We hire out machines to building-services contractors, whose fitters drill thousands of anchor holes overhead. We want a battery-powered tracked robot that drives to the spot, lifts a rotary hammer to the ceiling and drills.

1. Volume: 40 a year. Build cost: about €85,000 each, with no more than €40,000 of part-specific tooling in total.
2. Holes: 10 mm diameter, up to 90 mm deep, straight up, in ceilings up to 4.0 m. It must drill a 500 mm row across the machine without moving the tracks, and turn the hammer round the bit to clear pipes already hung.
3. Access when stowed: a door opening 1,300 mm wide and 1,900 mm high, and a hoist platform 1,750 mm long. Mass up to 1,200 kg.
4. Travel: 0.5 m/s, ramps of 10°, and a mean pressure under the tracks of at most 40 kPa, for young slabs.
5. Stable at full height on a floor 3° out of level.
6. Supply: 48 V battery, 6 kW rated. Four hours' work at 40 holes an hour. Recharged from a 230 V socket within 10 hours.
7. Tools: our stock 230 V, 800 W hammers with a 43 mm collar and SDS-plus bits. The tool face is ISO 9409-1-50-4-M6 and carries 10 kg.
8. Dust: caught at the hole by a class M extractor on board. Everything else must live with concrete dust.
9. Safety: stops on the machine and by radio halt all motion, to ISO 13849 PL d. Nothing that comes down may crush a hand.
10. Service: our depots change running-gear wheels with hand tools, and need a mechanical prop for work under anything raised.
11. The maker is a mid-sized special-machine builder with machining, sheet metal, welding, coating, printing and electrical assembly. Foundries, forges, moulders, extruders, gear cutters, and rubber and textile firms are within reach.

The designer's answer:

**What the brief asks of the structure**

The hard cases are a 4.0 m ceiling from a machine that passes a 1.9 m door, drilling thrust at the end of an arm, and a 10° ramp at full mass. I take 1,050 kg as the estimated mass.

**Design decisions**

1. **Three scissor stages.** With the lift down, the arm reaches a 2.33 m ceiling, so the shoulder must rise 1.67 m.
   - A mast on the hull floor, 490 mm up, has 1,410 mm under the door. Two sections with 400 mm overlap add only 1,010 mm. Three sections would reach, but as a cantilever under the drilling load.
   - Scissor arms 1,100 mm between pins fold to 104 mm a stage and open to about 51°, which gains 748 mm a stage. Two stages stop at 3.7 m; three reach about 4.57 m.

2. **One cylinder inside the folded stack.** It joins the first and third inner frames. As the lift starts, the deck rises 9.3 mm for each millimetre of stroke. An estimated 315 kg of effective load therefore asks 315 × 9.81 × 9.3 = 29 kN. A 63 mm bore at 130 bar gives 40 kN. The lowered deck stands on four polyurethane pads, so the deck's travel shocks bypass the pins.

3. **A light arm with its own joints.** An industrial arm of about 180 kg would add some 130 kg, or 12 kN at the cylinder, and use up its whole force. I build six joints round bought hollow strain wave reducers and frameless motors, in three sizes. One board design serves all six.

4. **First axis level, along the vehicle.** On an upright first axis, holes straight above the shoulder lie on that axis, where the arm steers badly. Laid level, the axis swings the arm across the ceiling. With the wrist 600 mm above it, 25° each way covers the 500 mm row. Placing the bit takes five freedoms; the sixth, shared by all the joints, turns the hammer round it.

5. **A floating hammer.** Two springs, 8.3 N/mm together, hold it on two 10 mm rods. Fitted 7 mm short of free length, they push 58 N at rest and 8.3 × 27 = 224 N after 20 mm of travel. A sensor reads that travel as thrust, and the arm feeds the bit while the lift stands.

6. **Electric track drives.** The ramp at 0.5 m/s needs 1.4 kW at the tracks. The lift's 2 kW pump at 60% would deliver 1.2 kW. Each track gets its own 1.5 kW servo with a 60:1 right-angle gearbox inside the hull.

7. **Weight low, heat out.** The battery, about 100 kg, lies on the hull's pan. The inverter and converter shed 240 W into the left side housing's air; a 70 m³/h filter fan holds the rise to about 10 K.

**Force and torque, axis by axis**

- **Tracks:** the ramp takes 1,790 N and rolling about 1,030 N. At 126 mm radius that is 178 N m each, against 250 rated. At the 600 N m peak, the 35 mm of shaft left under the key sees 71 MPa. Two taper roller bearings carry the sprocket.
- **J1, J2 (320 N m rated, 568 peak):** 10 kg at 0.96 m is 94 N m, and the stretched arm adds an estimated 135. The upper arm tube, 110 × 7.5 mm, sees 13 MPa at its ring of holes under peak torque.
- **J3 (178 rated, 333 peak):** ceiling thrust at full stretch would exceed the ratings of J2 and J3. Drilling therefore keeps the wrist within 0.5 m of J2 horizontally, and the forearm at least 50° above level.
- **J4, J5 (52 rated, 82 peak):** thrust, a 10 kg tool and the last joint act 144 mm from J4: (224 + 98 + 33) × 0.144 = 51 N m. J5 carries slightly less.
- **J6:** the bit's line crosses its axis, so thrust does not turn it.

The reducers' crossed roller bearings carry the tilting loads. Every joint has a spring-applied brake.

**Making 40 a year within the tooling limit**

- **Joint housings and elbow:** A356, sand cast round one core, then milled. The 280 a year fall into four shapes, too few to pay for dies. A large housing cut from solid would start as a 12.9 kg block. The 6 mm walls and simple tee suit sand.
- **Hull, floor and deck:** S235, laser cut, folded and welded; 6 mm hull sides, 5 mm pan, 4 mm deck. Covers are 2 mm DC01.
- **Scissor arms:** S355 tube, 80 × 40 × 4 mm. Sockets and bosses are bored after welding, so that heat does not spoil their alignment.
- **Lift pins:** 42CrMo4, turned, but C45 for the collar pins at the lower rollers and upper end pivots; the plain trunnions are ground on seat and journal.
- **Roller and idler wheels:** PA6, turned from conditioned rod. Two screws key each to its steel sleeve, however the nylon swells.
- **Joint caps and hose holders:** PA12 powder printing, without tools.
- **Bought:** tracks, gearmotors, reducers, bearings, cylinder, power pack, battery, electronics other than the joint and safety boards, hammer, extractor and fabric jackets.

**Cables and hoses**

- Two harnesses run through the hollow joints. Their 11.4 mm plugs pass the narrowest 12 mm bore.
- Hammer and camera conduits and the dust hose run outside, with free loops at the wrist.
- Two conduits climb the scissors, with 230 V alone in the left one. Earth straps bridge the pivots.

**Assembly**

1. Weld, bore and coat the frames.
2. Build rollers, bogies and tensioners into the track frames; bolt these to the hull.
3. Fit drives and sprockets, then battery, power pack, the hull's electronics, the lids and the electronics on the floor.
4. Stack the scissors with the cylinder and bolt them down.
5. Fit cowl, side housings and deck, then pedestal, controller and extractor.
6. Build each joint on the bench and join them from the foot outward.
7. Add drill head, jackets and hoses; lever on and tension the tracks.

**Depot work**

- Each axle end has an M8 thread. An M12 screw at 50 N m pushes with 21 kN on a hardened 6 x 24 pin stood in it, to draw an outer wheel's sleeve off. An M8 x 80 stud of grade 10.9 in the same thread, with a nut at 35 N m on a hardened washer, 23 mm wide and 4 mm thick to bridge the sleeve's M12 thread, pulls the sleeve on again with 35 / (0.2 × 8) = 22 kN. This kit comes with the machine.
- On a solid axle end the sleeve would grip with 21 kN. The hole takes 15% of the pressure over 22 of 29 mm, which leaves 21 × (1 - 0.15 × 22 / 29) = 19 kN. The machine's whole weight, pushing sideways on one wheel, would be 10.3 kN. The inner wheels sit too close to the hull for that screw, so their track frame comes off first.
- Two 20 mm pins block the lift's rollers with the deck 1.8 m up. The lids' screws are then open from above.
- With its dowels and countersunk screws out, an arm joint draws off.

**Check against the brief**

The model below doesn't have the changes in 2, 9 and 10 or at the weak spots yet; those in 2, 9 and 10 hold up its release. So does a load test, with overload, of the welds where the cylinder pushes: they rest on hand sums, and a broken one drops the deck.

1. Cost and tooling: not costed. Sand casting, turned wheels, printed plastics, folded sheet, one cylinder and one joint board serve them. Both have to be priced against €85,000 and €40,000 before release.
2. Holes: 100 mm depth and a 4.57 m ceiling, against 90 mm and 4.0 m, met by geometry. The row is within reach. The turn round the bit is to be tested, as a wrist housing can brush a free hose loop, which has to be led clear of it.
3. Access: met at about 1,570 × 1,170 × 1,590 mm, within 1,750 × 1,300 × 1,900 mm. Mass is estimated at 1,050 kg of the 1,200 kg allowed; to be weighed.
4. Travel: 0.66 m/s against 0.5 m/s, and the ramp torque, 178 of 250 N m, are met by calculation. Mean pressure is 10,300 N / (2 × 0.18 × 0.936 m) = 31 kPa at the estimated mass, under the limit of 40 kPa. Sprocket engagement is to be tested.
5. Stability: tipping is estimated at 17° with the lift raised, against a floor 3° out of level; to be tested.
6. Supply: 48 V met. Drilling takes about 3.2 kW and driving about 3 kW at the motors, so the 6 kW rating is met; short peaks can exceed it. Four hours need about 5.5 of 9.6 kWh if a hole takes 15 s; to be tested. Charging takes 200 Ah / 35 A = 5.7 h plus taper, expected within 10 h; to be tested.
7. Tools: collar, bits and flange met. The 10 kg leaves J4 almost no margin while drilling, 51 of 52 N m without the hoses. Their pull has to be added to that sum, and the joint is to be tested with the hoses on.
8. Dust: shroud, class M extractor, filters and jackets are fitted; capture and sealing are to be tested.
9. Safety: stop buttons and radio share a two-channel relay. Pressure-sensitive edges under the deck's front, sides and rear shut both lowering valves. The rear one hangs 12 mm below the rails, so an arm that reaches in level from behind meets it before a rail presses the hand on to a rest pad. A hand that reaches in lower down passes under it. Hand protection is missed there, between the open scissor arms and under the moving drill arm, which have no guard; slow, hold-to-run lowering of the deck only reduces that risk. The deck needs a bellows round the scissors that opens for the prop pins, with the side housings' air slots moved outside it; the arm and drill head need pressure-sensitive pads that stop them. Stopping distance, the bellows' folded height and depth, and the pads' load on J4 have to be worked out. PL d and the stopping distance are to be validated.
10. Service: the lift's prop is provided; to be tried at a depot. A raised drill arm has only its brakes, so the prop is missed there and the arm must be folded first. It needs a strut from the deck that holds upper arm and forearm without the brakes, while the drill head hangs at its lowest; its seats have to be worked out. The hand-tool wheel change isn't shown yet for the outer wheels: 21 kN of push off and 22 kN of pull on stand against 19 kN of grip, but at nominal sizes and with assumed friction. The grip of the tightest fit has to be worked out, and the change is to be tried at a depot. It is missed for the inner ones: their track frame has to come off, and two of its screws lie behind the track motor. They need a puller that works in the 38 mm between sleeve and hull, which has to be worked out.

Weak spots that stay open:

- The bogies rock only ±2.9° before they meet the frame beam, so rough ground loads the rollers unevenly. The horn on each bogie that meets the beam has to be lowered, and the new angle worked out.
- The thin hatch rebate may bend at its latch pockets. It needs a thicker frame there, sized for the pull on the latches.

design.py (build123d, millimetres) builds the pieces and their assembly, and ends with product, the parts list, where each made piece names the folder of its shop programs. Its other words: bodies: what moves as one, the first standing still; joins: how the copies of a body hold; joints: a tree, each at 0 in the pose drawn; stops: copies that meet at the end of a range; loops: pins that close a linkage; couples: gears, screws, belts and cables; springs: their two ends; cables: drawn only; order: each copy with the way it comes from, and how far; show: about six seconds of the product at work; yearly: how many are made in a year; spec: the ratings, loads, sizes and flows of such a product; drives: what moves each axis; tools: tool points with their payload. Part 1 of 6:

FILE: design.py
"""Tracked concrete-drilling robot: two rubber tracks, a three-stage scissor lift and a six-axis arm with a rotary hammer.

x runs from the idlers (front) to the sprockets (rear), y across, z up. Each part of the machine has its
sizes, then its pieces, then a function that puts them together in the order of assembly.
"""
from collections import defaultdict
from functools import cache
from math import acos, asin, atan2, cos, degrees, hypot, pi, radians, sin, sqrt, tan
from types import SimpleNamespace as Sizes

from build123d import *


S235, S355, DC01, C45 = "mild steel S235", "structural steel S355", "steel DC01", "steel C45"
ALUMINIUM, CAST_ALUMINIUM = "aluminium 6061-T6", "aluminium A356"
PINK, GREY, BLACK, BLUE, ZINC = "#d4479a paint", "#3b4046 paint", "#17181a paint", "#1d4fb0 plastic", "zinc steel"
SIDES = (-1, 1)  # left, right
X, Y, Z = Vector(1, 0, 0), Vector(0, 1, 0), Vector(0, 0, 1)
UP = (Align.CENTER, Align.CENTER, Align.MIN)
CUT = Mode.SUBTRACT
PITCH = {3: 0.5, 4: 0.7, 5: 0.8, 6: 1, 8: 1.25, 10: 1.5, 12: 1.75, 16: 2}
CLEARANCE = {3: 3.4, 4: 4.5, 5: 5.5, 6: 6.6, 8: 9, 10: 11, 12: 13.5, 16: 17.5}
CLINCH = {4: (5.4, 7.9, 2), 5: (6.4, 8.7, 2), 6: (8.7, 11, 4)}  # a clinch nut's hole, and its body's diameter and height
STANDARDS = {"Cap screw": "ISO4762", "Button screw": "ISO7380", "Countersunk screw": "ISO10642", "Lock nut": "ISO10511", "Clinch nut": "CLINCH", "Clinch stud": "STUD"}


# ======================================================================== Parts list and order of assembly
PIECES, PLACES, BODIES = {}, defaultdict(list), {"chassis": []}
JOINS, JOINTS, STOPS, LOOPS, COUPLES, DRIVES, SPRINGS, CABLES = [], [], [], [], [], [], [], []


def made(material, finish, **more):
    """Enters the piece below in the parts list as one that the shop makes."""
    def enter(make):
        PIECES[make.__name__[5:].replace("_", " ").capitalize()] = dict(folder=make.__name__[5:], material=material, finish=finish, **more)
        return make
    return enter


def bought(name, material, finish, grams=None, **more):
    """Enters the piece below in the parts list as one that is bought."""
    def enter(make):
        entry = dict(bought=name, material=material, finish=finish, **more)
        PIECES[make.__name__[5:].replace("_", " ").capitalize()] = dict(entry, grams=grams) if grams else entry
        return make
    return enter


def standard(kind, size):
    PIECES[f"{kind} {size}"] = {"bought": f"{STANDARDS[kind]} {size}", "finish": ZINC}
    return f"{kind} {size}"


def thread(d, start, end, male=False, pitch=None):
    return {"male": male, "d": d, "pitch": pitch or PITCH[d], "from": list(start), "to": list(end)}


def numbers(vector):
    return [round(v, 5) for v in Vector(vector)]


def at(x=0, y=0, z=0, axis=Z, x_dir=None):
    """A place whose own z points along axis."""
    axis = Vector(axis)
    return Plane((x, y, z), x_dir=x_dir or (X if abs(axis.X) < 0.9 else Y), z_dir=axis).location


def upright(x=0, y=0, z=0):
    """The place of a plate that is drawn as seen from the left: its own x, y are the vehicle's x, z."""
    return at(x, y, z, -Y)


def ring_of(diameter, count, start=0.0):
    return [(diameter / 2 * cos(radians(start + 360 * k / count)), diameter / 2 * sin(radians(start + 360 * k / count))) for k in range(count)]


def grid(dx, dy, x=0, y=0):
    return [(x + i * dx / 2, y + j * dy / 2) for i in SIDES for j in SIDES]


class Bench:
    """A sub-assembly. Places and ways are given in its own frame; its steps are kept in order."""

    def __init__(self, name, frame=Location(), body="chassis"):
        self.name, self.frame, self.body, self.steps = name, frame, body, []

    def point(self, *xyz):
        return numbers((self.frame * Pos(*xyz)).position)

    def way(self, vector):
        return numbers((self.frame * Pos(vector)).position - self.frame.position)

    def copy(self, piece, place, body=None):
        PLACES[piece].append(self.frame * place)
        name = f"{piece}-{len(PLACES[piece])}"
        BODIES.setdefault(body or self.body, []).append(name)
        return name

    def step(self, names, way, travel, **words):
        if "path" in words:
            self.steps.append(dict(words, put=names, path=[self.way(move) for move in words["path"]]))
        elif self.steps and not words:
            self.steps.append({"put": names, "from": self.way(way), "travel": travel})
        else:
            self.steps.append(dict(words, put=names))

    def put(self, piece, place=Location(), way=None, travel=80, body=None, **joins):
        """Puts one copy in from way (its own +z if none is given), and joins it: weld=[...], press=[...], glue=[...] and so on."""
        name = self.copy(piece, place, body)
        self.step([name], way or Plane(place).z_dir, travel, **{k: joins.pop(k) for k in ("path", "in_place") if k in joins})
        JOINS.extend([name, other, kind] for kind, others in joins.items() for other in others)
        return name

    def unit(self, parts, place, way=None, travel=80, **words):
        """Puts in the parts of one bought unit, (piece, body) each, together."""
        names = [self.copy(piece, place, body) for piece, body in parts]
        self.step(names, way or Plane(place).z_dir, travel, **words)
        return names

    def several(self, piece, face, spots, travel, body=None, then=(), **joins):
        """Puts copies on the face, at spots in its own x and y, from travel above it; then is the rest of their way, where they sit inside."""
        names, way = [self.copy(piece, face * Pos(x, y), body) for x, y in spots], Plane(face).z_dir * travel
        self.step(names, way.normalized(), abs(travel) + 6, **({"path": [way, *then]} if then else {}))
        JOINS.extend([name, other, kind] for name in names for kind, other in joins.items())

    def screws(self, kind, d, length, face, spots, body=None, then=()):
        """Every screw goes in with medium thread locker."""
        self.several(standard(f"{kind} screw", f"M{d}x{length}"), face, spots, length + 4, body, then)

    def lock_nuts(self, d, face, spots, body=None, then=()):
        self.several(standard("Lock nut", f"M{d}"), face, spots, 16, body, then)

    def clinch_nuts(self, sheet, d, face, spots):
        self.several(standard("Clinch nut", f"M{d}"), face, spots, 4, press=sheet)

    def clinch_studs(self, sheet, d, length, face, spots):
        """They are pressed in flush from the sheet's far side, which is the face."""
        self.several(standard("Clinch stud", f"M{d}x{length}"), face, spots, -length, press=sheet)

    def fit(self, other, way=Z, travel=300, **words):
        """Puts in a sub-assembly that was built aside."""
        self.steps.append({"group": other.name, "steps": other.steps})
        if len(self.steps) > 1:
            self.step(["@" + other.name], way, travel, **words)
        else:
            self.steps.append({"put": ["@" + other.name]})

    def joint(self, name, kind, on, origin, axis, **more):
        JOINTS.append(dict(name=name, type=kind, on=on, moves=name, at=self.point(*origin), axis=self.way(axis), **more))


def copies(piece, shape):
    return [place * shape for place in PLACES[piece]]


# ======================================================================== Sketches and features
def outline(points, plane=Plane.XY, bevel=False):
    """A face through points (x, y), or (x, y, radius) where a corner is rounded; with bevel it is chamfered by that much."""
    edges, corners = [], []
    for before, here, after in zip(points[-1:] + points[:-1], points, points[1:] + points[:1]):
        p = Vector(*here[:2])
        a, b = (Vector(*before[:2]) - p).normalized(), (Vector(*after[:2]) - p).normalized()
        size, half = here[2] if len(here) > 2 else 0, radians(a.get_angle(b)) / 2
        back = size if bevel else size / tan(half)
        corners.append((p + a * back, p + b * back))
        if size and bevel:
            edges.append(Edge.make_line(*corners[-1]))
        elif size:
            edges.append(Edge.make_three_point_arc(corners[-1][0], p + (a + b).normalized() * (size / sin(half) - size), corners[-1][1]))
    edges += [Edge.make_line(a[1], b[0]) for a, b in zip(corners, corners[1:] + corners[:1]) if (a[1] - b[0]).length > 1e-6]
    face = Face(Wire(edges))
    return plane * (face if face.normal_at().Z > 0 else -face)


def box_outline(x0, x1, y0, y1, radius=0, plane=Plane.XY):
    return outline([(x0, y0, radius), (x1, y0, radius), (x1, y1, radius), (x0, y1, radius)], plane)


def section(points):
    """The half section of a round piece: (radius, z), or (radius, z, chamfer)."""
    return outline(points, Plane.XZ, bevel=True)


def ring_section(bore, outside, z0, z1, edge=0):
    return section([(bore / 2, z0, edge), (outside / 2, z0, edge), (outside / 2, z1, edge), (bore / 2, z1, edge)])


def strip(points, t, plane, radius=None):
    """The section of a folded sheet. Points run along one face, and the metal lies to their left."""
    radius, spots = radius or t, [Vector(*p) for p in points]
    runs = [(b - a).normalized() for a, b in zip(spots, spots[1:])]
    near, far = [], []
    for p, a, b in zip(spots, runs[:1] + runs, runs + runs[-1:]):
        q, turn = p + Z.cross(a + b) * (t / (1 + a.dot(b))), a.cross(b).Z
        near.append((p.X, p.Y, 0 if abs(turn) < 1e-6 else radius + t * (turn > 0)))
        far.append((q.X, q.Y, 0 if abs(turn) < 1e-6 else radius + t * (turn < 0)))
    return outline(near + far[::-1], plane)


def setback(t, angle):
    """How far before its corner a fold begins, on the outer face."""
    return 2 * t * tan(radians(angle) / 2)


def fold(edge, t, width, angle, points):
    """Folds a flange off a sheet. edge lies on the outer face: x along the fold, y off the sheet, z outward. points outline the flange."""
    hinge = Axis(edge.origin - edge.z_dir * 2 * t, edge.x_dir)
    revolve(box_outline(-width / 2, width / 2, -t, 0, plane=edge * Plane.XZ.location), Axis(hinge.position, -hinge.direction), angle)
    extrude(outline(points, edge).rotate(hinge, -angle), -t)


def block(x0, x1, y0, y1, z0, z1, radius=0, mode=Mode.ADD):
    extrude(box_outline(x0, x1, y0, y1, radius, Plane.XY.offset(z0)), z1 - z0, mode=mode)


def pegs(face, spots, d, length, mode=Mode.ADD):
    """Round bosses that stand on the face."""
    with Locations(*[face * Pos(x, y) for x, y in spots]):
        Cylinder(d / 2, length, align=UP, mode=mode)


def holes(face, spots, d, depth):
    """Holes that go into the face."""
    pegs(face * Pos(0, 0, -depth), spots, d, depth, CUT)


def tapped(face, spots, d, depth):
    """Blind tapped holes: the thread, and the tap drill's hole and point beyond it."""
    core, floor = (d - PITCH[d]) / 2, -depth - 3 * PITCH[d]
    tool = Solid.revolve(section([(0, 0), (d / 2, 0), (d / 2, -depth), (core, -depth), (core, floor), (0, floor - 0.6 * core)]), 360, Axis.Z)
    with Locations(*[face * Pos(x, y) for x, y in spots]):
        add(tool, mode=CUT)


def louvres(spots, t):
    """Punched hoods on a sheet that lies on z = 0; they open toward -y."""
    length, width, high = LOUVRE
    corners = [Vector(-length / 2, -width / 2), Vector(length / 2, -width / 2), Vector(length / 2, width / 2), Vector(-length / 2, width / 2)]
    a, b = Vector(high - length / 2, -width / 2, high), Vector(length / 2 - high, -width / 2, high)
    sides = [corners, [corners[0], corners[1], b, a], [corners[1], corners[2], b], [corners[2], corners[3], a, b], [corners[3], corners[0], a]]
    hood = Solid(Shell([Face(Wire.make_polygon(s)) for s in sides])).fix()
    for z, mode in ((t, Mode.ADD), (0, CUT)):
        with Locations(*[(x, y, z) for x, y in spots]):
            add(hood, mode=mode)


LOUVRE = (80, 14, 6)  # length, width, height
EDGE_BREAK = 0.3  # on the cut edges that a hand meets


def break_edges(sheet, size, seam=lambda edge: False, shortest=30, run_out=1):
    """Chamfers the long cut edges of a sheet's outline and windows, on both faces. Size 0 leaves the blank as it is cut."""
    if not size:
        return
    normals, wedges = defaultdict(list), []
    for face in sheet.faces():
        for edge in face.edges().filter_by(GeomType.LINE).filter_by(lambda e: e.length > shortest and not seam(e)):
            normals[edge].append(face.normal_at(edge @ 0.5))
    for edge, (a, b) in normals.items():
        if abs(a.dot(b)) < 0.1:
            start, along = edge @ 0 + (edge % 0) * run_out, (edge % 0) * (edge.length - 2 * run_out)
            wedges.append(Solid.extrude(Face(Wire.make_polygon([start + v * size for v in (b - 2 * a, a - 2 * b, a + b)])), along))
    add(wedges, mode=CUT)


def box_tube(width, height, wall, length, corner=1.5):
    """A sawn length of rectangular tube along z; corner is its outside radius, in walls."""
    with BuildPart() as tube:
        with BuildSketch():
            RectangleRounded(width, height, corner * wall)
            RectangleRounded(width - 2 * wall, height - 2 * wall, (corner - 1) * wall, mode=CUT)
        extrude(amount=length)
    return tube.part


def ring(bore, outside, width, edge=0, z=0):
    with BuildPart() as part:
        revolve(ring_section(bore, outside, z, z + width, edge))
    return part.part


# ======================================================================== Standard parts
CAP_HEAD = {3: (5.5, 2.5), 4: (7, 3), 5: (8.5, 4), 6: (10, 5), 8: (13, 6), 10: (16, 8), 12: (18, 10)}  # ISO 4762: head, key
BUTTON_HEAD = {3: (5.7, 2), 4: (7.6, 2.5), 5: (9.5, 3), 6: (10.5, 4), 8: (14, 5)}  # ISO 7380: head, key


def make_cap_screw(d, length):
    head, key = CAP_HEAD[d]
    with BuildPart() as screw:
        revolve(section([(0, -length), (d / 2, -length), (d / 2, 0), (head / 2, 0), (head / 2, d, d / 12), (0, d)]))
        with BuildSketch(Plane.XY.offset(d)):
            RegularPolygon(key / 2, 6, major_radius=False)
        extrude(amount=-0.55 * d, mode=CUT)
    return screw.part


def make_button_screw(d, length):
    head, key = BUTTON_HEAD[d]
    with BuildPart() as screw:
        revolve(section([(0, -length), (d / 2, -length), (d / 2, 0), (head / 2, 0), (head / 2, 0.15 * d), (0.62 * key, 0.55 * d), (0, 0.55 * d)]))
        with BuildSketch(Plane.XY.offset(0.55 * d)):
            RegularPolygon(key / 2, 6, major_radius=False)
        extrude(amount=-0.35 * d, mode=CUT)
    return screw.part


SUNK_HEAD, SUNK = {5: (11.2, 3), 6: (13.44, 4)}, 0.4  # ISO 10642: head, key; how far the head lies below a round face


def make_countersunk_screw(d, length):
    head, key = SUNK_HEAD[d]
    with BuildPart() as screw:
        revolve(section([(0, -length), (d / 2, -length), (d / 2, (d - head) / 2), (head / 2, 0), (0, 0)]))
        with BuildSketch():
            RegularPolygon(key / 2, 6, major_radius=False)
        extrude(amount=-0.37 * d, mode=CUT)
    return screw.part


def hex_nut(d, flats, height, z=0):
    with BuildPart() as nut:
        with BuildSketch(Plane.XY.offset(z)):
            RegularPolygon(flats / 2, 6, major_radius=False)
            Circle(d / 2, mode=CUT)
        extrude(amount=height)
    return nut.part


LOCK_NUT = {4: (7, 3.2, 5), 5: (8, 4.7, 6.2), 6: (10, 5.2, 7), 8: (13, 6.8, 9.2)}  # ISO 10511: flats, height of the hexagon, and with the insert


def make_lock_nut(d):
    flats, hexagon, height = LOCK_NUT[d]
    with BuildPart() as nut:
        add(hex_nut(d, flats, hexagon))
        revolve(section([(d / 2, hexagon), (0.47 * flats, hexagon), (0.4 * flats, height), (d / 2, height)]))
    return nut.part


def make_clinch_nut(d):
    shank, body, height = CLINCH[d]
    with BuildPart() as nut:
        revolve(section([(d / 2, -0.9), (shank / 2, -0.9), (shank / 2, 0), (body / 2, 0), (body / 2, height), (d / 2, height)]))
    return nut.part


def make_clinch_stud(d, length):
    with BuildPart() as stud:
        revolve(section([(0, 0), (d / 2, 0), (d / 2, length, 0.5), (0, length)]))
    return stud.part


TERMINAL = (1.7, 18, 2.75)  # thickness of its palm; how far its barrel's mouth lies from the stud, and above the sheet


@bought("crimped cable lug for M6 and 6 mm2, tinned", "copper", "tin")
def make_ring_terminal():
    t, length, middle = TERMINAL
    with BuildPart() as terminal:
        block(-5, length - 5, -5, 5, 0, t, 4.5)
        pegs(at(length - 8, 0, middle, X), [(0, 0)], 5.4, 8)
        holes(at(z=t), [(0, 0)], 6.4, t)
    return terminal.part


EARTH_LUGS = {}  # the place of each, by what it bonds


def earth_point(bench, name, sheet, t, place):
    """A stud of its own for an earth lead; the sheet is masked there when it is coated."""
    EARTH_LUGS[name] = bench.frame * place
    bench.clinch_studs(sheet, 6, 16, place * Pos(0, 0, -t), [(0, 0)])
    bench.put("Ring terminal", place, travel=20)
    bench.lock_nuts(6, place * Pos(0, 0, TERMINAL[0]), [(0, 0)])


def grommet(width, height, radius, t, lip=3):
    """Lines an opening in a sheet whose face is z = 0."""
    def opening(grow):
        return Circle(radius + grow, mode=Mode.PRIVATE) if radius == width / 2 else RectangleRounded(width + 2 * grow, height + 2 * grow, radius + grow, mode=Mode.PRIVATE)

    with BuildSketch():
        flange, neck, bore = opening(lip), opening(0), opening(-3)
    with BuildPart() as liner:
        for face, z, length, mode in ((flange, 0, 2, Mode.ADD), (neck, -t, t, Mode.ADD), (flange, -t - 2, 2, Mode.ADD), (bore, -t - 2, t + 4, CUT)):
            extrude(Pos(0, 0, z) * face, length, mode=mode)
    return liner.part


def inner_ring(bore, outside, width):
    return ring(bore, bore + 0.32 * (outside - bore), width, 0.3)


def outer_ring(bore, outside, width):
    """The outer ring with its balls and seals, which stand back from the ring's faces."""
    seal, lip = bore / 2 + 0.16 * (outside - bore) + 0.05, outside / 2 - 0.16 * (outside - bore)
    with BuildPart() as part:
        revolve(section([(seal, 0.3), (lip, 0.3), (lip, 0), (outside / 2, 0, 0.3), (outside / 2, width, 0.3), (lip, width), (lip, width - 0.3), (seal, width - 0.3)]))
    return part.part


def circlip(groove, t, lug, back, gap):
    """DIN 471, as it sits in its groove."""
    inner, across = groove / 2, gap / 2 + 2
    with BuildPart() as clip:
        with BuildSketch() as flat:
            with Locations((0, 0.2 * back)):
                Circle(inner + 0.8 * back)
            with Locations((-across, -0.6 * inner), (across, -0.6 * inner)):
                Rectangle(4, inner + lug, align=(Align.CENTER, Align.MAX))
            Circle(inner + lug, mode=Mode.INTERSECT)
            Circle(inner, mode=CUT)
            Rectangle(gap, inner + 2 * lug, align=(Align.CENTER, Align.MAX), mode=CUT)
            fillet(flat.vertices(), 0.15 * back)
            down = sqrt((inner + lug - 2) ** 2 - across**2)
            with Locations((-across, -down), (across, -down)):
                Circle(1, mode=CUT)  # for the pliers
        extrude(amount=t)
    return clip.part


def dowel_pin(d, length):
    with BuildPart() as dowel:
        revolve(section([(0, 0), (d / 2, 0, d / 10), (d / 2, length, d / 10), (0, length)]))
    return dowel.part


def socket_spots(piece, size):
    names = SOCKETS[piece]
    return {name: ((k - (len(names) - 1) / 2) * SOCKET_PITCH, size[2] / 2) for k, name in enumerate(names)}


def cased_unit(piece, size, hole, fins=0):
    """A boxed electrical unit on a foot plate: cooling fins along its top, keyed sockets at its +x end."""
    length, width, height = size
    with BuildPart() as unit:
        block(-length / 2 - 20, length / 2 + 20, -width / 2, width / 2, 0, FOOT_T, 4)
        block(-length / 2, length / 2, -width / 2, width / 2, FOOT_T, height, 5)
        if fins:
            with Locations((0, 0, height)):
                with GridLocations(1, (width - 16) / fins, 1, fins):
                    Box(length, (width - 16) / fins - 3, height / 3, mode=CUT)
        spots = socket_spots(piece, size).values()
        pegs(at(length / 2, 0, 0, X), spots, 16, 5)
        holes(at(length / 2 + 5, 0, 0, X), spots, 12, 5 + SOCKET_FLOOR)
        holes(at(z=FOOT_T), foot_holes(size), hole, FOOT_T)
    return unit.part


FOOT_T, SOCKET_PITCH, SOCKET_FLOOR = 5, 20, 4
SOCKETS = {  # each takes one lead
    "Battery": ("minus", "plus", "CAN in", "CAN out"),
    "Contactor unit": ("left track", "inverter", "converter", "plus", "minus", "coils", "charger", "CAN in", "arm", "CAN out", "pump", "right track"),
    "Track driver": ("supply", "stop", "CAN in", "CAN out", "motor", "encoder"),
    "Pump driver": ("motor", "supply", "stop", "CAN in"),
    "Inverter": ("supply", "mains"),
    "Converter": ("board", "supply"),
    "Charger": ("battery", "mains inlet"),
    "Computer": ("CAN out", "deck", "radio", "board"),
    "Radio receiver": ("aerial 1", "aerial 2", "aerial 3", "board", "computer"),
    "Safety relay": ("inputs", "outputs"),
    "Edge relay": ("board", "edges"),
    "Arm controller": ("supply", "tool switch", "height sensor", "stop", "computer", "drill head", "shoulder", "elbow"),
    "Tool switch": ("mains", "extractor", "hammer", "display", "controller"),
}


def foot_holes(size, x=0, y=0):
    return grid(size[0] + 22, size[1] - 16, x, y)


# ======================================================================== Track units
GAUGE, TRACK_W, TRACK_PITCH = 900, 180, 72
CARCASS, TREAD, CORD = 22, 16, 14  # the steel cords lie CORD outside the track's inner face
TRACK_T = CARCASS + TREAD
ROLLER_D, END_ROLLER_D, IDLER_D, WHEEL_W = 92, 100, 190, 37
IDLER, CARRIER, SPROCKET = (-640, 227), (-50, 274), (560, 179)  # x, z
END_ROLLERS = [(x, TRACK_T + END_ROLLER_D / 2) for x in (-529, 407)]
ROLLER_PITCH, BOGIE_Z = 137, 105
ROLLER_Z = TRACK_T + ROLLER_D / 2 - 0.5  # the weight presses the rollers into the rubber
BOGIES = [-63 + k * 2 * ROLLER_PITCH for k in (-1, 0, 1)]
TEETH, SPROCKET_T, SPROCKET_TIP = 11, 15, 130
SPROCKET_ROOT = 112
FRAME_GAP, FRAME_T = 50, 8  # between the side plates
BEAM_Z, BAR_Z = (128, 180), (217, 247)
FRAME_WINDOWS = ((-440, -292, 202), (-28, 36, BAR_Z[0]), (75, 174, BAR_Z[0]), (209, 293, BAR_Z[0]))  # from, to, top
HUB_D, HUB_L = 58, 72
ROLLER_BEARING = (20, 47, 14)  # 6204
AXLE_D, AXLE_SHOULDER = ROLLER_BEARING[0], HUB_L / 2 - ROLLER_BEARING[2]
WHEEL_FACE, WHEEL_BORE = HUB_L / 2 + 2 + WHEEL_W, 34
HORN_H, HORN_W, HORN_PLAY = 11, 12, 2  # the track's guide horns run against the wheels' inner faces
HORN_Y = WHEEL_FACE - WHEEL_W - HORN_PLAY - HORN_W / 2
END_LOBE, CARRIER_LOBE = END_ROLLER_D / 2 - HORN_H - 3, ROLLER_D / 2 - HORN_H - 2  # the frame stays clear of the horns' tips
BOGIE_T, BOGIE_PIN_D, BOGIE_BUSH_D = 20, 20, 30
HUB_SEAT, BUSH_SEAT = HUB_D + 0.08, BOGIE_BUSH_D + 0.06  # pressed into bored holes
AXLE_END, JOURNAL, STUB = 18, AXLE_D + 0.012, 18.03  # a sleeve's bore; the ground seats of a bearing and of a sleeve
BONDED = 0.03  # play of a bearing's outer ring that is set with retaining compound
KNURLED_SHANK, KNURLED_PIN = WHEEL_BORE + 0.1, BOGIE_PIN_D + 0.06  # over the knurl
SLEEVE_D, SLEEVE_T, SLEEVE_FLOOR, JACK_THREAD = 57, 7, -5, 12  # a wheel sleeve's flange, and the thread by which it is jacked off its axle
PULL_THREAD = (8, 16)  # in an axle's ends, for the stud that pulls a sleeve on: diameter, depth
CAP_SEAT = SLEEVE_D + 0.06
WHEEL_SCREWS, WHEEL_RECESS = ring_of(47, 2), (9.5, 8)  # they key a nylon wheel to its sleeve and keep it there, however it swells
TENSION_TUBE, TENSION_PLATE_T, TENSION_BOLT_L, SLIDE, SLIDE_L = (-545, -272), 20, 90, 39.5, 340
TENSION_WALL, TENSION_CORNER, SLIDE_EDGE = 4.5, 2, 2  # the slide's chamfers clear the tube's corners
BOLT_SEAT = (12.5, 6)  # takes the tension bolt's dog point: diameter, depth
BRACKET_Z, BRACKET_PAD_T, BRACKET_BOLTS = 160, 12, grid(116, 30)
HULL_HALF, HULL_T = 330, 6
BRACKET_L = GAUGE / 2 - FRAME_GAP / 2 - FRAME_T - HULL_HALF - BRACKET_PAD_T
SIDE_NAME = {-1: "left", 1: "right"}


@cache
def track_runs():
    """The track's inner face, anticlockwise from the sprocket: for each wheel its centre, radius, and the angles at which the track meets and leaves it."""
    wheels = [(SPROCKET, SPROCKET_ROOT), (CARRIER, ROLLER_D / 2), (IDLER, IDLER_D / 2), *[(c, END_ROLLER_D / 2) for c in END_ROLLERS]]
    leaves = []
    for (a, ra), (b, rb) in zip(wheels, wheels[1:] + wheels[:1]):
        leaves.append(atan2(b[1] - a[1], b[0] - a[0]) - acos((ra - rb) / hypot(b[0] - a[0], b[1] - a[1])))
    return [(Vector(*c), r, meets, meets + (leave - meets) % (2 * pi)) for (c, r), meets, leave in zip(wheels, leaves[-1:] + leaves[:-1], leaves)]


def track_line(out):
    """The closed line that lies so far outside the track's inner face, as its edges in order."""
    ends = [[c + Vector(cos(a), sin(a)) * (r + out) for a in (a0, (a0 + a1) / 2, a1)] for c, r, a0, a1 in track_runs()]
    return [e for arc, after in zip(ends, ends[1:] + ends[:1]) for e in (Edge.make_three_point_arc(*arc), Edge.make_line(arc[2], after[0]))]


def track_links(phase):
    """A place on the inner face at each pitch, with y pointing out of the loop."""
    edges = track_line(CORD)
    length = sum(e.length for e in edges)
    count, places = round(length / TRACK_PITCH), []
    for k in range(count):
        left, i = (k + phase) * length / count, 0
        while left > edges[i].length:
            left, i = left - edges[i].length, i + 1
        along = edges[i].tangent_at(left / edges[i].length)
        places.append(Plane(edges[i].position_at(left / edges[i].length), x_dir=-along, z_dir=Z).location * Pos(0, -CORD))
    return places


@bought("rubber track 180 x 72, with steel cords and cores", "rubber NR", "#1b1c1f rubber", 30000)
def make_track():
    with BuildPart() as track:
        extrude(Face(Wire(track_line(TRACK_T)), [Wire(track_line(0))]), TRACK_W / 2, both=True)
        gap = Solid.extrude(outline([(-14, CARCASS), (14, CARCASS), (25, TRACK_T + 1), (-25, TRACK_T + 1)]), Z * (TRACK_W / 2 - 8))
        with Locations(*[p * Pos(0, 0, 8) for p in track_links(0)], *[p * Pos(0, 0, -TRACK_W / 2) for p in track_links(0.5)]):
            add(gap, mode=CUT)  # two staggered rows of tread blocks
        extrude(Face(Wire(track_line(TRACK_T + 1)), [Wire(track_line(CARCASS + 2))]), 10, both=True, mode=CUT)
        with Locations(*[p * Pos(0, 16) for p in track_links(0)]):
            Box(36, 44, SPROCKET_T + 3, mode=CUT)  # the sprocket's teeth enter between the cores
        horn = Solid.extrude(outline([(-14, 4), (-8, -HORN_H), (8, -HORN_H), (14, 4)]), Z * HORN_W)
        with Locations(*[p * Pos(0, 0, s * HORN_Y - HORN_W / 2) for p in track_links(0.5) for s in SIDES]):
            add(horn)
    return track.part


@made(S355, GREY)
def make_frame_side():
    (front, low), (rear, _) = END_ROLLERS
    lobe, crown, (bottom, top) = END_LOBE, CARRIER[1] + CARRIER_LOBE, BEAM_Z
    ears = [p for x in BOGIES for p in ((x - 30, bottom, 6), (x - 21, BOGIE_Z - 21, 18), (x + 21, BOGIE_Z - 21, 18), (x + 30, bottom, 6))]
    with BuildPart() as side:
        extrude(outline([(front - lobe, low - lobe, lobe - 0.5), (front + lobe, low - lobe, lobe), (front + 50, bottom, 10), *ears,
                         (rear - 50, bottom, 10), (rear - lobe, low - lobe, lobe), (rear + lobe, low - lobe, lobe - 0.5), (rear + lobe, 120, 20),
                         (348, top, 6), (348, 260, 4), (298, 260, 4), (298, BAR_Z[1], 4), (CARRIER[0] + lobe, BAR_Z[1], 6),
                         (CARRIER[0] + lobe, crown, 34), (CARRIER[0] - lobe, crown, 34), (CARRIER[0] - lobe, 204, 6),
                         (TENSION_TUBE[1] - 4, 204, 4), (TENSION_TUBE[1] - 4, 238, 4), (-460, 238, 4), (-460, top, 6), (-505, bottom + 2, 20),
                         (front - lobe, low + lobe, 30)]), FRAME_T)
        for x0, x1, z1 in FRAME_WINDOWS:
            block(x0, x1, top + 3, z1, 0, FRAME_T, 4, CUT)
        holes(at(z=FRAME_T), [*END_ROLLERS, CARRIER], HUB_D, FRAME_T)
        holes(at(z=FRAME_T), [(x, BOGIE_Z) for x in BOGIES], BOGIE_PIN_D, FRAME_T)
    return side.part


@made(S235, GREY)
def make_frame_beam():
    return box_tube(FRAME_GAP, 30, 3, 790)


@made(S235, GREY)
def make_frame_bar():
    return box_tube(FRAME_GAP, 30, 3, 350)


@made(S235, GREY)
def make_tension_tube():  # seamless, EN 10210
    return box_tube(FRAME_GAP, FRAME_GAP, TENSION_WALL, TENSION_TUBE[1] - TENSION_TUBE[0], TENSION_CORNER)


@made(S235, GREY)
def make_tension_plate():
    with BuildPart() as plate:
        block(-29, 29, -21, 29, 0, TENSION_PLATE_T, 4)
        holes(at(z=TENSION_PLATE_T), [(0, 0)], 16, TENSION_PLATE_T)
    return plate.part


@made(S235, GREY)
def make_frame_bracket():
    return box_tube(80, 40, 4, BRACKET_L)


@made(S235, GREY)
def make_bracket_pad():
    with BuildPart() as pad:
        block(-77, 77, -33, 33, 0, BRACKET_PAD_T, 8)
        holes(at(z=BRACKET_PAD_T), BRACKET_BOLTS, 12, BRACKET_PAD_T)
        holes(at(z=BRACKET_PAD_T), [(0, 0)], 14, BRACKET_PAD_T)  # vents the bracket
    return pad.part


def slide_outline():
    return outline([(-39, -39, 38), (30, -39, 25), (60, -SLIDE / 2, 25), (SLIDE_L, -SLIDE / 2, 3), (SLIDE_L, SLIDE / 2, 3), (60, SLIDE / 2, 25), (30, 39, 25), (-39, 39, 38)])


@made(S355, GREY)
def make_idler_slide():
    with BuildPart() as slide:
        extrude(slide_outline(), SLIDE / 2, both=True)
        chamfer(slide.edges().filter_by(Axis.Z, reverse=True), SLIDE_EDGE)
        Hole(HUB_D / 2)
        holes(at(SLIDE_L, axis=X), [(0, 0)], *BOLT_SEAT)
    return slide.part


@bought(f"hexagon thrust screw with dog point, M16 x {TENSION_BOLT_L}, 8.8", "steel", "blackened steel", threads=[thread(16, (0, 0, 0), (0, 0, 8 - TENSION_BOLT_L), True)])
def make_tension_bolt():
    with BuildPart() as bolt:
        with BuildSketch():
            RegularPolygon(12, 6, major_radius=False)
        extrude(amount=10)
        pegs(at(z=8 - TENSION_BOLT_L), [(0, 0)], 16, TENSION_BOLT_L - 8)
        pegs(at(z=-TENSION_BOLT_L), [(0, 0)], 12, 8)
    return bolt.part


@bought("ISO4032 M16", "steel", "blackened steel")
def make_tension_nut():
    return hex_nut(16, 24, 14.8)


BOGIE_HUBS = [(s * ROLLER_PITCH / 2, ROLLER_Z - BOGIE_Z) for s in SIDES]
BOGIE_HORN, BEAM_UNDER = (45, 40), 147  # the bogie rocks until a corner of its horn meets the beam
BOGIE_ROCK = round(degrees(asin((BEAM_UNDER - BOGIE_Z - 5) / hypot(BOGIE_HORN[0] - 5, BOGIE_HORN[1] - 5)) - atan2(BOGIE_HORN[1] - 5, BOGIE_HORN[0] - 5)), 2)


@made(S355, GREY)
def make_bogie():
    (x, low), lobe, (reach, high) = BOGIE_HUBS[1], 39, BOGIE_HORN
    with BuildPart() as bogie:
        extrude(outline([(-x - lobe, low - lobe, 38), (x + lobe, low - lobe, 38), (x + lobe, low + lobe, 38), (reach, low + lobe, 5), (reach, high, 5),
                         (-reach, high, 5), (-reach, low + lobe, 5), (-x - lobe, low + lobe, 38)]), BOGIE_T / 2, both=True)
        holes(at(z=BOGIE_T / 2), BOGIE_HUBS, HUB_D, BOGIE_T)
        Hole(BOGIE_BUSH_D / 2)
    return bogie.part


@made("phosphor bronze", "bronze")
def make_bogie_bush():
    r, half = BUSH_SEAT / 2, FRAME_GAP / 2 - 0.3
    with BuildPart() as bush:
        revolve(section([(BOGIE_PIN_D / 2, -half, 0.5), (r, -half, 1), (r, BOGIE_T / 2), (17, BOGIE_T / 2), (17, half, 0.5), (BOGIE_PIN_D / 2, half, 0.5)]))
    return bush.part


BOGIE_GRIP = FRAME_GAP + 2 * FRAME_T + 0.3


@made(C45, ZINC)
def make_bogie_pin():
    r, seat, groove = BOGIE_PIN_D / 2 - 0.05, KNURLED_PIN / 2, -BOGIE_GRIP
    with BuildPart() as pin:
        revolve(section([(0, 10), (15, 10, 2), (15, 0), (seat, 0), (seat, 0.5 - FRAME_T), (r, -FRAME_T), (r, groove), (9.5, groove),
                         (9.5, groove - 1.5), (r, groove - 1.5), (r, groove - 5, 1), (0, groove - 5)]))
    return pin.part


@bought("shaft circlip DIN 471 20 x 1.2, groove 19 x 1.3", "spring steel", "blackened spring steel", 1.308, flexible=True)
def make_small_circlip():
    return circlip(19, 1.2, 4, 2.6, 3.6)


def roller_hub(collar):
    """It is pressed in as far as its collar, which sets the wheels on the track's middle."""
    r, half, seat = HUB_SEAT / 2, HUB_L / 2, (ROLLER_BEARING[1] + BONDED) / 2
    with BuildPart() as hub:
        revolve(section([(seat, -half, 0.5), (r, -half, 1), (r, collar), (31, collar), (31, half, 0.5), (seat, half, 0.5),
                         (seat, AXLE_SHOULDER), (20.5, AXLE_SHOULDER), (20.5, -AXLE_SHOULDER), (seat, -AXLE_SHOULDER)]))
    return hub.part


@made(S355, "blackened steel")
def make_roller_hub():
    return roller_hub(FRAME_GAP / 2 + FRAME_T)


@made(S355, "blackened steel")
def make_bogie_hub():
    return roller_hub(BOGIE_T / 2)


@made(S355, "blackened steel")
def make_idler_hub():
    return roller_hub(SLIDE / 2)


@bought("BEARING 6204", "bearing steel", "steel")
def make_roller_bearing_outer():
    return outer_ring(*ROLLER_BEARING)


@bought("BEARING 6204", "bearing steel", "steel")
def make_roller_bearing_inner():
    return inner_ring(*ROLLER_BEARING)


@made(C45, "bright steel")
def make_roller_axle():
    step, end = HUB_L / 2 - 0.3, 66
    half = [(12, AXLE_SHOULDER), (JOURNAL / 2, AXLE_SHOULDER), (JOURNAL / 2, step - 1.5), (STUB / 2, step), (STUB / 2, end, 1), (0, end)]
    with BuildPart() as axle:
        revolve(section([(r, -z, *chamfer) for r, z, *chamfer in half[::-1]] + half))
        for face in (at(z=end), at(z=-end, axis=-Z)):
            tapped(face, [(0, 0)], *PULL_THREAD)
    return axle.part


def sleeve_blank():
    r, nose = KNURLED_SHANK / 2, HUB_L / 2 - WHEEL_FACE
    with BuildPart() as sleeve:
        revolve(section([(0, SLEEVE_T), (CAP_SEAT / 2, SLEEVE_T, 0.5), (CAP_SEAT / 2, 0), (r, 0), (r, -WHEEL_W, 1), (13.5, -WHEEL_W), (13.5, nose),
                         (AXLE_END / 2, nose, 0.5), (AXLE_END / 2, SLEEVE_FLOOR), (0, SLEEVE_FLOOR)]))
    return sleeve.part


@made(C45, ZINC)
def make_wheel_sleeve():
    # It carries a wheel on its knurl, and is pressed on the axle against the bearing (19 kN), at a depot by a stud in the axle's thread.
    # An M12 screw, run in with 50 N m against a pin in that thread, draws it off
    with BuildPart() as sleeve:
        add(sleeve_blank())
        holes(at(z=SLEEVE_T), [(0, 0)], JACK_THREAD, SLEEVE_T - SLEEVE_FLOOR)
        holes(at(z=SLEEVE_T), WHEEL_SCREWS, 5, SLEEVE_T)
    return sleeve.part


def hub_cap(d):
    """The bright cap keeps grit out of a sleeve's threads. It is tapped on to the flange, and comes off with two levers in the gap behind its rim."""
    with BuildPart() as cap:
        revolve(section([(0, 11), (d / 2, 11, 4), (d / 2, 3), (SLEEVE_D / 2, 3, 0.5), (SLEEVE_D / 2, SLEEVE_T), (0, SLEEVE_T)]))
    return cap.part


@made(C45, ZINC)
def make_small_hub_cap():
    return hub_cap(62)


@made(C45, ZINC)
def make_large_hub_cap():
    return hub_cap(78)


def wheel(d, screws=(), lightening=()):
    with BuildPart() as part:
        revolve(section([(WHEEL_BORE / 2, -WHEEL_W, 0.5), (d / 2, -WHEEL_W, 1), (d / 2, 0, 3), (WHEEL_BORE / 2, 0, 0.5)]))
        if screws:
            holes(at(), screws, CLEARANCE[5], WHEEL_W)
            holes(at(z=-WHEEL_W, axis=-Z), screws, *WHEEL_RECESS)
        if lightening:
            holes(at(), lightening, IDLER_HOLE_D, WHEEL_W)
    return part.part


IDLER_HOLE_D, IDLER_HOLES = 30, ring_of(126, 6, 2)


@made("PA6", BLUE)
def make_roller_wheel():
    return wheel(ROLLER_D, WHEEL_SCREWS)


@made(C45, ZINC)
def make_end_wheel():
    return wheel(END_ROLLER_D)


@made("PA6", BLUE)
def make_idler_wheel():
    return wheel(IDLER_D, WHEEL_SCREWS, IDLER_HOLES)


# The final drive, measured outward from the hull's wall
DRIVE_BEARING = (45, 85, 20.75)  # 30209
CONE_SEAT, CUP_SEAT = DRIVE_BEARING[0] + 0.018, DRIVE_BEARING[1] - 0.03  # m6, ground, and N7; the nut draws both bearings against their shoulders
DRIVE_SEATS, DRIVE_HOUSING_L, DRIVE_FLANGE_T, DRIVE_SPIGOT = (9, 65), 98, 14, 100
DRIVE_BOLTS, SPROCKET_BOLTS, SPROCKET_PILOT = ring_of(132, 6), ring_of(76, 8, 22.5), 44
SPROCKET_FACE = GAUGE / 2 - HULL_HALF - SPROCKET_T / 2
DRIVE_END, DRIVE_KEY = (40, -100), (12, 8, 70, -55)  # diameter and end of the shaft; DIN 6885 key: width, height, length, middle
SPROCKET_HOLES, SPROCKET_HOLE_D = ring_of(148, 8, 8), 30


@made(C45, "grey steel")
def make_sprocket():
    with BuildPart() as sprocket:
        with BuildSketch():
            Circle(SPROCKET_ROOT)
            with PolarLocations(0, TEETH, degrees(track_runs()[0][2])):
                add(outline([(100, -20), (SPROCKET_TIP, -6, 4), (SPROCKET_TIP, 6, 4), (100, 20)]))
            fillet([v for v in vertices() if abs(hypot(v.X, v.Y) - SPROCKET_ROOT) < 0.01], 10)
        extrude(amount=SPROCKET_T)
        top = at(z=SPROCKET_T)
        holes(top, [(0, 0)], SPROCKET_PILOT, SPROCKET_T)
        holes(top, SPROCKET_BOLTS, CLEARANCE[10], SPROCKET_T)
        holes(top, SPROCKET_HOLES, SPROCKET_HOLE_D, SPROCKET_T)
    return sprocket.part


@made(S235, ZINC)
def make_sprocket_ring():
    with BuildPart() as washer:
        revolve(ring_section(SPROCKET_PILOT + 1, 104, 0, 4))
        holes(at(z=4), SPROCKET_BOLTS, CLEARANCE[10], 4)
    return washer.part


@made(S355, GREY)
def make_drive_housing():
    seat, (inner, outer), length = CUP_SEAT / 2, DRIVE_SEATS, DRIVE_HOUSING_L
    inner += DRIVE_BEARING[2]
    with BuildPart() as housing:
        revolve(section([(seat, -5, 1), (DRIVE_SPIGOT / 2 - 0.15, -5, 1), (DRIVE_SPIGOT / 2 - 0.15, 0), (78, 0), (78, DRIVE_FLANGE_T, 1), (53, DRIVE_FLANGE_T, 2),
                         (53, length, 2), (seat, length, 1), (seat, outer), (38, outer), (38, inner), (seat, inner)]))
        holes(at(z=DRIVE_FLANGE_T), DRIVE_BOLTS, CLEARANCE[10], DRIVE_FLANGE_T)
    return housing.part


def taper_ring(inner):
    bore, outside, width = DRIVE_BEARING
    with BuildPart() as part:
        if inner:
            revolve(section([(bore / 2, 1.75), (35.8, 1.75), (39.5, 16), (31, 17), (31, width), (bore / 2, width, 1)]))
        else:
            revolve(section([(35.4, 0), (outside / 2, 0, 1), (outside / 2, 16), (39.55, 16)]))
    return part.part


@bought("tapered roller bearing ISO 355 3DB, 45 x 85 x 20.75", "bearing steel 100Cr6", "ground steel", 158)
def make_drive_bearing_cup():
    return taper_ring(False)


@bought("tapered roller bearing ISO 355 3DB, 45 x 85 x 20.75", "bearing steel 100Cr6", "ground steel", 322)
def make_drive_bearing_cone():
    return taper_ring(True)


@bought("shaft seal 60 x 85 x 8, double lip", "rubber NBR", "black rubber", 45)
def make_drive_seal():
    return ring(60, DRIVE_BEARING[1], 8, 0.5)


DRIVE_RELIEF = 4
DRIVE_THREAD = (-5, DRIVE_SEATS[0] - DRIVE_RELIEF)
DRIVE_NUT_H = DRIVE_SEATS[0] - DRIVE_THREAD[0]


@made("alloy steel 42CrMo4", "bright steel", threads=[thread(45, (0, 0, DRIVE_THREAD[0]), (0, 0, DRIVE_THREAD[1]), True, 1.5)])
def make_drive_shaft():
    (d, end), r, shoulder = DRIVE_END, DRIVE_BEARING[0] / 2, DRIVE_SEATS[1] + DRIVE_BEARING[2]
    width, height, length, middle = DRIVE_KEY
    pilot, back, relief = SPROCKET_PILOT / 2 - 0.07, SPROCKET_FACE - 12.5, DRIVE_THREAD[1]
    with BuildPart() as shaft:
        revolve(section([(0, end), (d / 2 - 0.01, end, 1), (d / 2 - 0.01, DRIVE_THREAD[0]), (r, DRIVE_THREAD[0], 1), (r, relief), (r - 1.2, relief),
                         (r - 1.2, DRIVE_SEATS[0]), (CONE_SEAT / 2, DRIVE_SEATS[0]), (CONE_SEAT / 2, shoulder), (30, shoulder, 1), (30, back), (49, back, 0.5), (49, SPROCKET_FACE, 0.5),
                         (pilot, SPROCKET_FACE), (pilot, SPROCKET_FACE + 26, 3), (0, SPROCKET_FACE + 26)]))
        holes(at(z=SPROCKET_FACE), SPROCKET_BOLTS, 10, 12.5)
        with BuildSketch(Plane((d / 2 - 5, 0, middle), x_dir=Z, z_dir=X)):
            SlotOverall(length, width)
        extrude(amount=height, mode=CUT)
    return shaft.part


@bought("parallel key DIN 6885 A 12 x 8 x 70", "steel C45", "bright steel")
def make_drive_key():
    width, height, length, middle = DRIVE_KEY
    with BuildPart() as key:
        with BuildSketch(Plane((DRIVE_END[0] / 2 - 5, 0, middle), x_dir=Z, z_dir=X)):
            SlotOverall(length, width)
        extrude(amount=height)
    return key.part


@bought("self-locking shaft nut M45 x 1.5, with face holes for a pin spanner", "steel", "blackened steel", 160,
        threads=[thread(45, (0, 0, DRIVE_RELIEF), (0, 0, DRIVE_NUT_H), pitch=1.5)])
def make_drive_nut():  # its face lies flush with the housing's mouth
    with BuildPart() as nut:
        revolve(section([(22.5, DRIVE_RELIEF), (23, DRIVE_RELIEF), (23, 0), (28, 0), (32.5, 2), (32.5, DRIVE_NUT_H), (22.5, DRIVE_NUT_H)]))
        holes(at(z=DRIVE_NUT_H), ring_of(56, 6), 5, 6)
    return nut.part


TRACK_MOTOR = "right-angle gear motor 60 to 1, hollow bore 40, 48 V 1.5 kW brushless servo with encoder and spring brake"
GEARBOX_BACK, MOTOR_SOCKETS = -124, -260


def track_motor(side):
    """The case; z points outward through the hull's wall, and the motor lies ahead of the gearbox."""
    with BuildPart() as case:
        block(-80, 80, -62, 62, GEARBOX_BACK, -HULL_T, 14)
        motor = at(-80, -side * 8, -79, -X)
        extrude(box_outline(-58, 58, -58, 58, 12, Plane(motor)), 14)
        extrude(outline([(x, y, 12) for x, y in ((-55, -55), (55, -55), (55, 55), (-55, 55))], Plane(motor), bevel=True), 220)
        pegs(motor, [(0, 0)], 100, 285)  # brake and encoder
        pegs(at(MOTOR_SOCKETS, -side * 60, -79, -side * Y), [(-20, 0), (20, 0)], 24, 22)  # power and signal sockets
        holes(at(z=-HULL_T), [(0, 0)], 60.2, -GEARBOX_BACK)
        holes(at(z=-HULL_T - 30), [(0, 0)], 84.4, 60)  # the output wheel runs in here
        holes(at(z=-HULL_T), DRIVE_BOLTS, 10, 20)
    return case.part


GEARBOX_THREADS = [thread(10, (x, y, -HULL_T), (x, y, -HULL_T - 20)) for x, y in DRIVE_BOLTS]


@bought(TRACK_MOTOR + ", left hand", "aluminium", "#2b2d30 paint", 19000, threads=GEARBOX_THREADS)
def make_left_track_motor():
    return track_motor(-1)


@bought(TRACK_MOTOR + ", right hand", "aluminium", "#2b2d30 paint", 19000, threads=GEARBOX_THREADS)
def make_right_track_motor():
    return track_motor(1)

def gearbox_sleeve():
    with BuildPart() as sleeve:
        revolve(ring_section(DRIVE_END[0], 60, GEARBOX_BACK, -HULL_T - 1, 1))
        revolve(ring_section(58, 84, -HULL_T - 89.9, -HULL_T - 30.1))
        block(0, DRIVE_END[0] / 2 + 3.3, -DRIVE_KEY[0] / 2, DRIVE_KEY[0] / 2, GEARBOX_BACK, 0, mode=CUT)
    return sleeve.part


@bought(TRACK_MOTOR + ", left hand", "steel", "bright steel", 2700)
def make_left_motor_output():
    return gearbox_sleeve()


@bought(TRACK_MOTOR + ", right hand", "steel", "bright steel", 2700)
def make_right_motor_output():
    return gearbox_sleeve()


def roller(bench, name, spot, side, seats, wheel_piece, cap_piece, hub_piece="Roller hub"):
    """A pair of wheels on a live axle, which runs in two bearings in a hub; the hub is pressed into the seats."""
    x, z = spot
    hub = bench.put(hub_piece, at(x, 0, z, side * Y), travel=100, press=seats)
    rings = [("Roller bearing outer", None), ("Roller bearing inner", name)]
    outer, inner = bench.unit(rings, at(x, -AXLE_SHOULDER, z, -Y))
    axle = bench.put("Roller axle", at(x, 0, z, Y), travel=130, body=name, press=[inner])
    outer_2, inner_2 = bench.unit(rings, at(x, AXLE_SHOULDER, z, Y))
    JOINS.extend([[outer, hub, "glue"], [outer_2, hub, "glue"], [inner_2, axle, "press"]])
    wheels = []
    for end in (side, -side):
        place = at(x, end * WHEEL_FACE, z, end * Y)
        pair = Bench(f"{name} wheel {len(wheels) + 1}", bench.frame * place, name)
        wheels.append(pair.put(wheel_piece))
        sleeve = pair.put("Wheel sleeve", travel=50, press=[wheels[-1], axle])
        if PIECES[wheel_piece]["material"] == "PA6":
            pair.screws("Cap", 5, 35, at(z=WHEEL_RECESS[1] - WHEEL_W, axis=-Z), WHEEL_SCREWS)
        bench.fit(pair, end * Y, 60)
        bench.put(cap_piece, place, travel=20, body=name, press=[sleeve])
    bench.joint(name, "hinge", bench.body, (x, 0, z), Y)
    return hub, wheels[0]


def track_frame(side):
    """The welded frame with its bogies, rollers, idler and tensioner. Gives the bench, and the outer wheel of each roller."""
    hand = SIDE_NAME[side]
    frame, wheels = Bench(f"{hand} track frame", Pos(0, side * GAUGE / 2)), {}
    plate = {s: upright(0, s * (FRAME_GAP / 2 + FRAME_T / 2) + FRAME_T / 2) for s in SIDES}
    inner = frame.put("Frame side", plate[-side])
    tubes = [frame.put(piece, at(x, 0, z, X), side * Y, weld=[inner]) for piece, x, z in
             (("Frame beam", -445, BEAM_UNDER + 15), ("Frame bar", -6, sum(BAR_Z) / 2), ("Tension tube", TENSION_TUBE[0], IDLER[1]))]
    outer = frame.put("Frame side", plate[side], side * Y, weld=tubes)
    frame.put("Tension plate", at(TENSION_TUBE[1], 0, IDLER[1], X), weld=tubes[2:])
    face = FRAME_GAP / 2 + FRAME_T
    for x in BOGIES[::2]:
        bracket = frame.put("Frame bracket", at(x, -side * face, BRACKET_Z, -side * Y), weld=[inner])
        frame.put("Bracket pad", at(x, -side * (face + BRACKET_L), BRACKET_Z, -side * Y), weld=[bracket])
    for name, spot in zip(("front roller", "rear roller"), END_ROLLERS):
        wheels[f"{hand} {name}"] = roller(frame, f"{hand} {name}", spot, side, [inner, outer], "End wheel", "Large hub cap")[1]
    wheels[f"{hand} carrier"] = roller(frame, f"{hand} carrier", CARRIER, side, [inner, outer], "Roller wheel", "Small hub cap")[1]
    for k, x in enumerate(BOGIES):
        name = f"{hand} bogie {k + 1}"
        bogie = Bench(name, frame.frame, name)
        rocker = bogie.put("Bogie", upright(x, 0, BOGIE_Z))
        bogie.put("Bogie bush", at(x, 0, BOGIE_Z, side * Y), press=[rocker])
        frame.joint(name, "hinge", "chassis", (x, 0, BOGIE_Z), Y, range=[-BOGIE_ROCK, BOGIE_ROCK])
        STOPS.extend({"joint": name, "at": s * BOGIE_ROCK, "between": [rocker, tubes[0]]} for s in SIDES)
        for n, (dx, _) in enumerate(BOGIE_HUBS):
            axle = f"{hand} roller {2 * k + n + 1}"
            wheels[axle] = roller(bogie, axle, (x + dx, ROLLER_Z), side, [rocker], "Roller wheel", "Small hub cap", "Bogie hub")[1]
        frame.fit(bogie, -Z, 120)
        frame.put("Bogie pin", at(x, side * face, BOGIE_Z, side * Y), travel=120, press=[outer])
        frame.put("Small circlip", at(x, side * (face - BOGIE_GRIP), BOGIE_Z, -side * Y), travel=60)
    idler = Bench(f"{hand} idler", frame.frame)
    slide = idler.put("Idler slide", upright(IDLER[0], 0, IDLER[1]))
    wheels[f"{hand} idler"] = roller(idler, f"{hand} idler", IDLER, side, [slide], "Idler wheel", "Large hub cap", "Idler hub")[1]
    frame.fit(idler, -X, 300)
    screw = Bench(f"{hand} tension screw", frame.frame)
    screw.put("Tension bolt", at(IDLER[0] + SLIDE_L - BOLT_SEAT[1] + TENSION_BOLT_L, 0, IDLER[1], X))
    screw.put("Tension nut", at(TENSION_TUBE[1] + TENSION_PLATE_T, 0, IDLER[1], X), -X)
    frame.fit(screw, X, 80)
    return frame, wheels


def final_drive(side):
    """The sprocket's shaft, in two taper roller bearings."""
    name = f"{SIDE_NAME[side]} sprocket"
    drive = Bench(name, at(SPROCKET[0], side * HULL_HALF, SPROCKET[1], side * Y))
    housing = drive.put("Drive housing")
    rings = [("Drive bearing cup", None), ("Drive bearing cone", name)]
    cup, cone = drive.unit(rings, at(z=DRIVE_SEATS[1]))
    drive.put("Drive seal", at(z=DRIVE_HOUSING_L - 9), press=[housing])
    shaft = drive.put("Drive shaft", travel=230, body=name, press=[cone])
    cup_2, cone_2 = drive.unit(rings, at(z=DRIVE_SEATS[0] + DRIVE_BEARING[2], axis=-Z), travel=150)
    JOINS.extend([[cup, housing, "press"], [cup_2, housing, "press"], [cone_2, shaft, "press"]])
    drive.put("Drive nut", at(z=DRIVE_SEATS[0], axis=-Z), travel=120, body=name)
    drive.put("Drive key", way=X, travel=20, body=name, press=[shaft])
    drive.joint(name, "hinge", "chassis", (0, 0, SPROCKET_FACE), side * Z)
    return drive


# ======================================================================== Hull and body
HULL_X, BELLY_Z, PAN_T = (-755, 700), 110, 5
FLOOR_Z, FLOOR_T = 490, 6  # top of the body's floor
HULL_LINE = [(HULL_X[0], FLOOR_Z - FLOOR_T), (HULL_X[0], 225), (-640, BELLY_Z), (660, BELLY_Z), (HULL_X[1], 150), (HULL_X[1], FLOOR_Z - FLOOR_T)]
BODY_X, BODY_HALF, SHEET = (-765, 725), 550, 2
CREASE_Z, HOUSING_Z, COWL_Z, COWL_X, WELL_HALF = 710, 795, 895, -517, 412
REAR_CORNER, FRONT_CORNER, COWL_BROW, SKIRT = 50, 40, 30, 24
BUMPER_D, BUMPER_WALL, BUMPER_Z, FLOOR_RIM, FLOOR_R = 32, 2.5, 484, 2, 58
HATCH_X, HATCH_Z, HATCH_RISE, SEAM = (-403, 505), 516, 61, 2
HINGE_X, HINGE_Z, HINGE_SCREWS = (-296, 398), HATCH_Z - SEAM / 2, (-15, 15)
LATCH_X, LATCH_RISE, LATCH_SCREWS = (-205, 307), 25, (-62, 62)
LAMP, LAMP_Z, SIDE_LAMP_X, REAR_LAMP_Y = (22, 128), 605, 585, 460
BUTTON_HOLE, PANEL_X, PANEL_RISE, REAR_STOP = 22.3, (-683, -599), (80, 185), (633, 56)
AERIALS = [(-657 + 39.5 * k, -335) for k in range(3)]
VENT, VENT_SIZE, VENT_OPENING = (-633, 600), (126, 204), (-46, 46, -90, 80)
VENT_SCREWS = grid(VENT_SIZE[0] - 14, VENT_SIZE[1] - 14)
SONAR_X, SONAR_Y, SONAR_Z, SONAR_EYES, SONAR_SCREWS = (-635, -43, 549), 530, 427, [(-18.5, 0), (18.5, 0)], [(-42, 0), (42, 0)]
SONAR_BRACKET_T = 3
SONAR_LEAD = (SONAR_X[0] - 20, 483)  # where the lead of a side's three passes the floor
LEAD_HOLE, CABLE_WAY, CABLE_WAY_AT = 20, (90, 120, 20), (480, FLOOR_Z + 90)  # the cowl's two cable ways: width, height, radius; y, z
FLOOR_EARTH, RIB_X, RIB_T = (-385, 505), [x - 26 for x in BOGIES[::2]], 8
END_SONAR_Y, REAR_SONAR_Z, FRONT_SONAR_Z = 203, 195, 330
DOOR_Y, DOOR_Z, DOOR_OPENING, REAR_PANEL_Z = (-298, 308), (249, 458), (275, 262, 445), (156, 246)
DOOR_AXIS, DOOR_HINGES, DOOR_SWING, LOCK = (HULL_X[1] + 8, 315), (285, 420), 190, (-221, 350)  # it swings back on to the track
REAR_PANEL_SCREWS = grid(610, 22, 0, REAR_PANEL_Z[1] - 26)
SKIN_SCREWS = [(x, BODY_HALF - 15) for x in (-470, -170, 130, 430, 650)]
WALL_SCREWS = [(x, WELL_HALF + 15) for x in (-470, 100, 680)]
COWL_SCREWS = [(x, BODY_HALF - 15) for x in (-712, -540)]
RAIL_X, RAIL_Y, RAIL_HOLES = 108, 375, (-590, -110, 110, 590)  # the lift's rails: middle, and screws from there, clear of the rollers' path
RAIL_SCREWS, TAIL_SCREWS = [(RAIL_X + x, RAIL_Y) for x in RAIL_HOLES], [(703, y) for y in (-190, -110, 0, 150)]

# Units inside: size, x, y
BATTERY, PUMP, CONTACTOR = ((660, 500, 270), -270, 0), ((330, 170, 200), 440, 0), ((90, 250, 80), 160, 0)
PUMP_DRIVER = ((160, 86, 55), 400, 137)
ISOLATOR_Z, ISOLATOR_SCREWS, ISOLATOR_POLES = 415, grid(112, 66), [(-20, 0), (20, 0)]
TRACK_DRIVER = ((200, 130, 55), 330, 385)  # on the hull's wall: size, x, z
INVERTER, CONVERTER = ((420, 86, 190), -130, -481), ((180, 86, 60), 300, -481)
CHARGER, COMPUTER = ((300, 86, 170), -190, 481), ((200, 86, 150), 250, 481)
RADIO, SAFETY_RELAY, EDGE_RELAY = ((90, 110, 40), -680, -380), ((70, 100, 60), -702, 225), ((70, 60, 60), -702, 115)
SAFETY_BOARD, SAFETY_SIZE, SAFETY_HOLES = (-650, 370), (190, 150), grid(180, 140) + [(0, 14)]
SAFETY_PLUGS = {  # each takes one lead
    "supply": (-70, -62), "key": (-48, -62), "reset": (-32, -62), "lamp": (-16, -62), "front stop": (6, -62), "radio": (34, -62), "lowered switch": (62, -62),
    "edges": (-22, -36), "relay inputs": (10, -36), "relay outputs": (44, -36), "coils": (72, -36),
    "left track": (10, -10), "right track": (32, -10), "pump": (54, -10), "deck": (76, -10),
    "computer": (-62, 36), "left fan": (-30, 36), "right fan": (-12, 36), "lowering valve": (36, 36), "holding valve": (70, 36),
    "left sonars": (-72, 62), "right sonars": (-50, 62), "end sonars": (-28, 62), "left lamps": (-8, 62), "right lamps": (8, 62), "left stop": (34, 62), "right stop": (60, 62),
}
LEAD_D = {**dict.fromkeys(SAFETY_PLUGS, 4), "supply": 7, "computer": 7, "radio": 6, "edges": 6, "relay inputs": 6, "relay outputs": 6, "coils": 6,
          "front stop": 5, "left stop": 5, "right stop": 5}
CASE_HALF, CASE_H, CASE_WALL, MEMBRANE_T = [size / 2 + 6 for size in SAFETY_SIZE], 44, 3, 2  # the safety board's case
CASE_SCREWS = grid(120, 2 * CASE_HALF[1] + 14)
FAN_X, OUTLET_X, FAN_Z, FAN_T, FAN_SCREWS = 500, -440, 690, 30, grid(105, 105)
AIR_SLOTS = [(10 * k, 2 * sqrt(54**2 - (10 * k) ** 2) // 2 * 2) for k in range(-4, 5)]  # place and length; too narrow for a finger
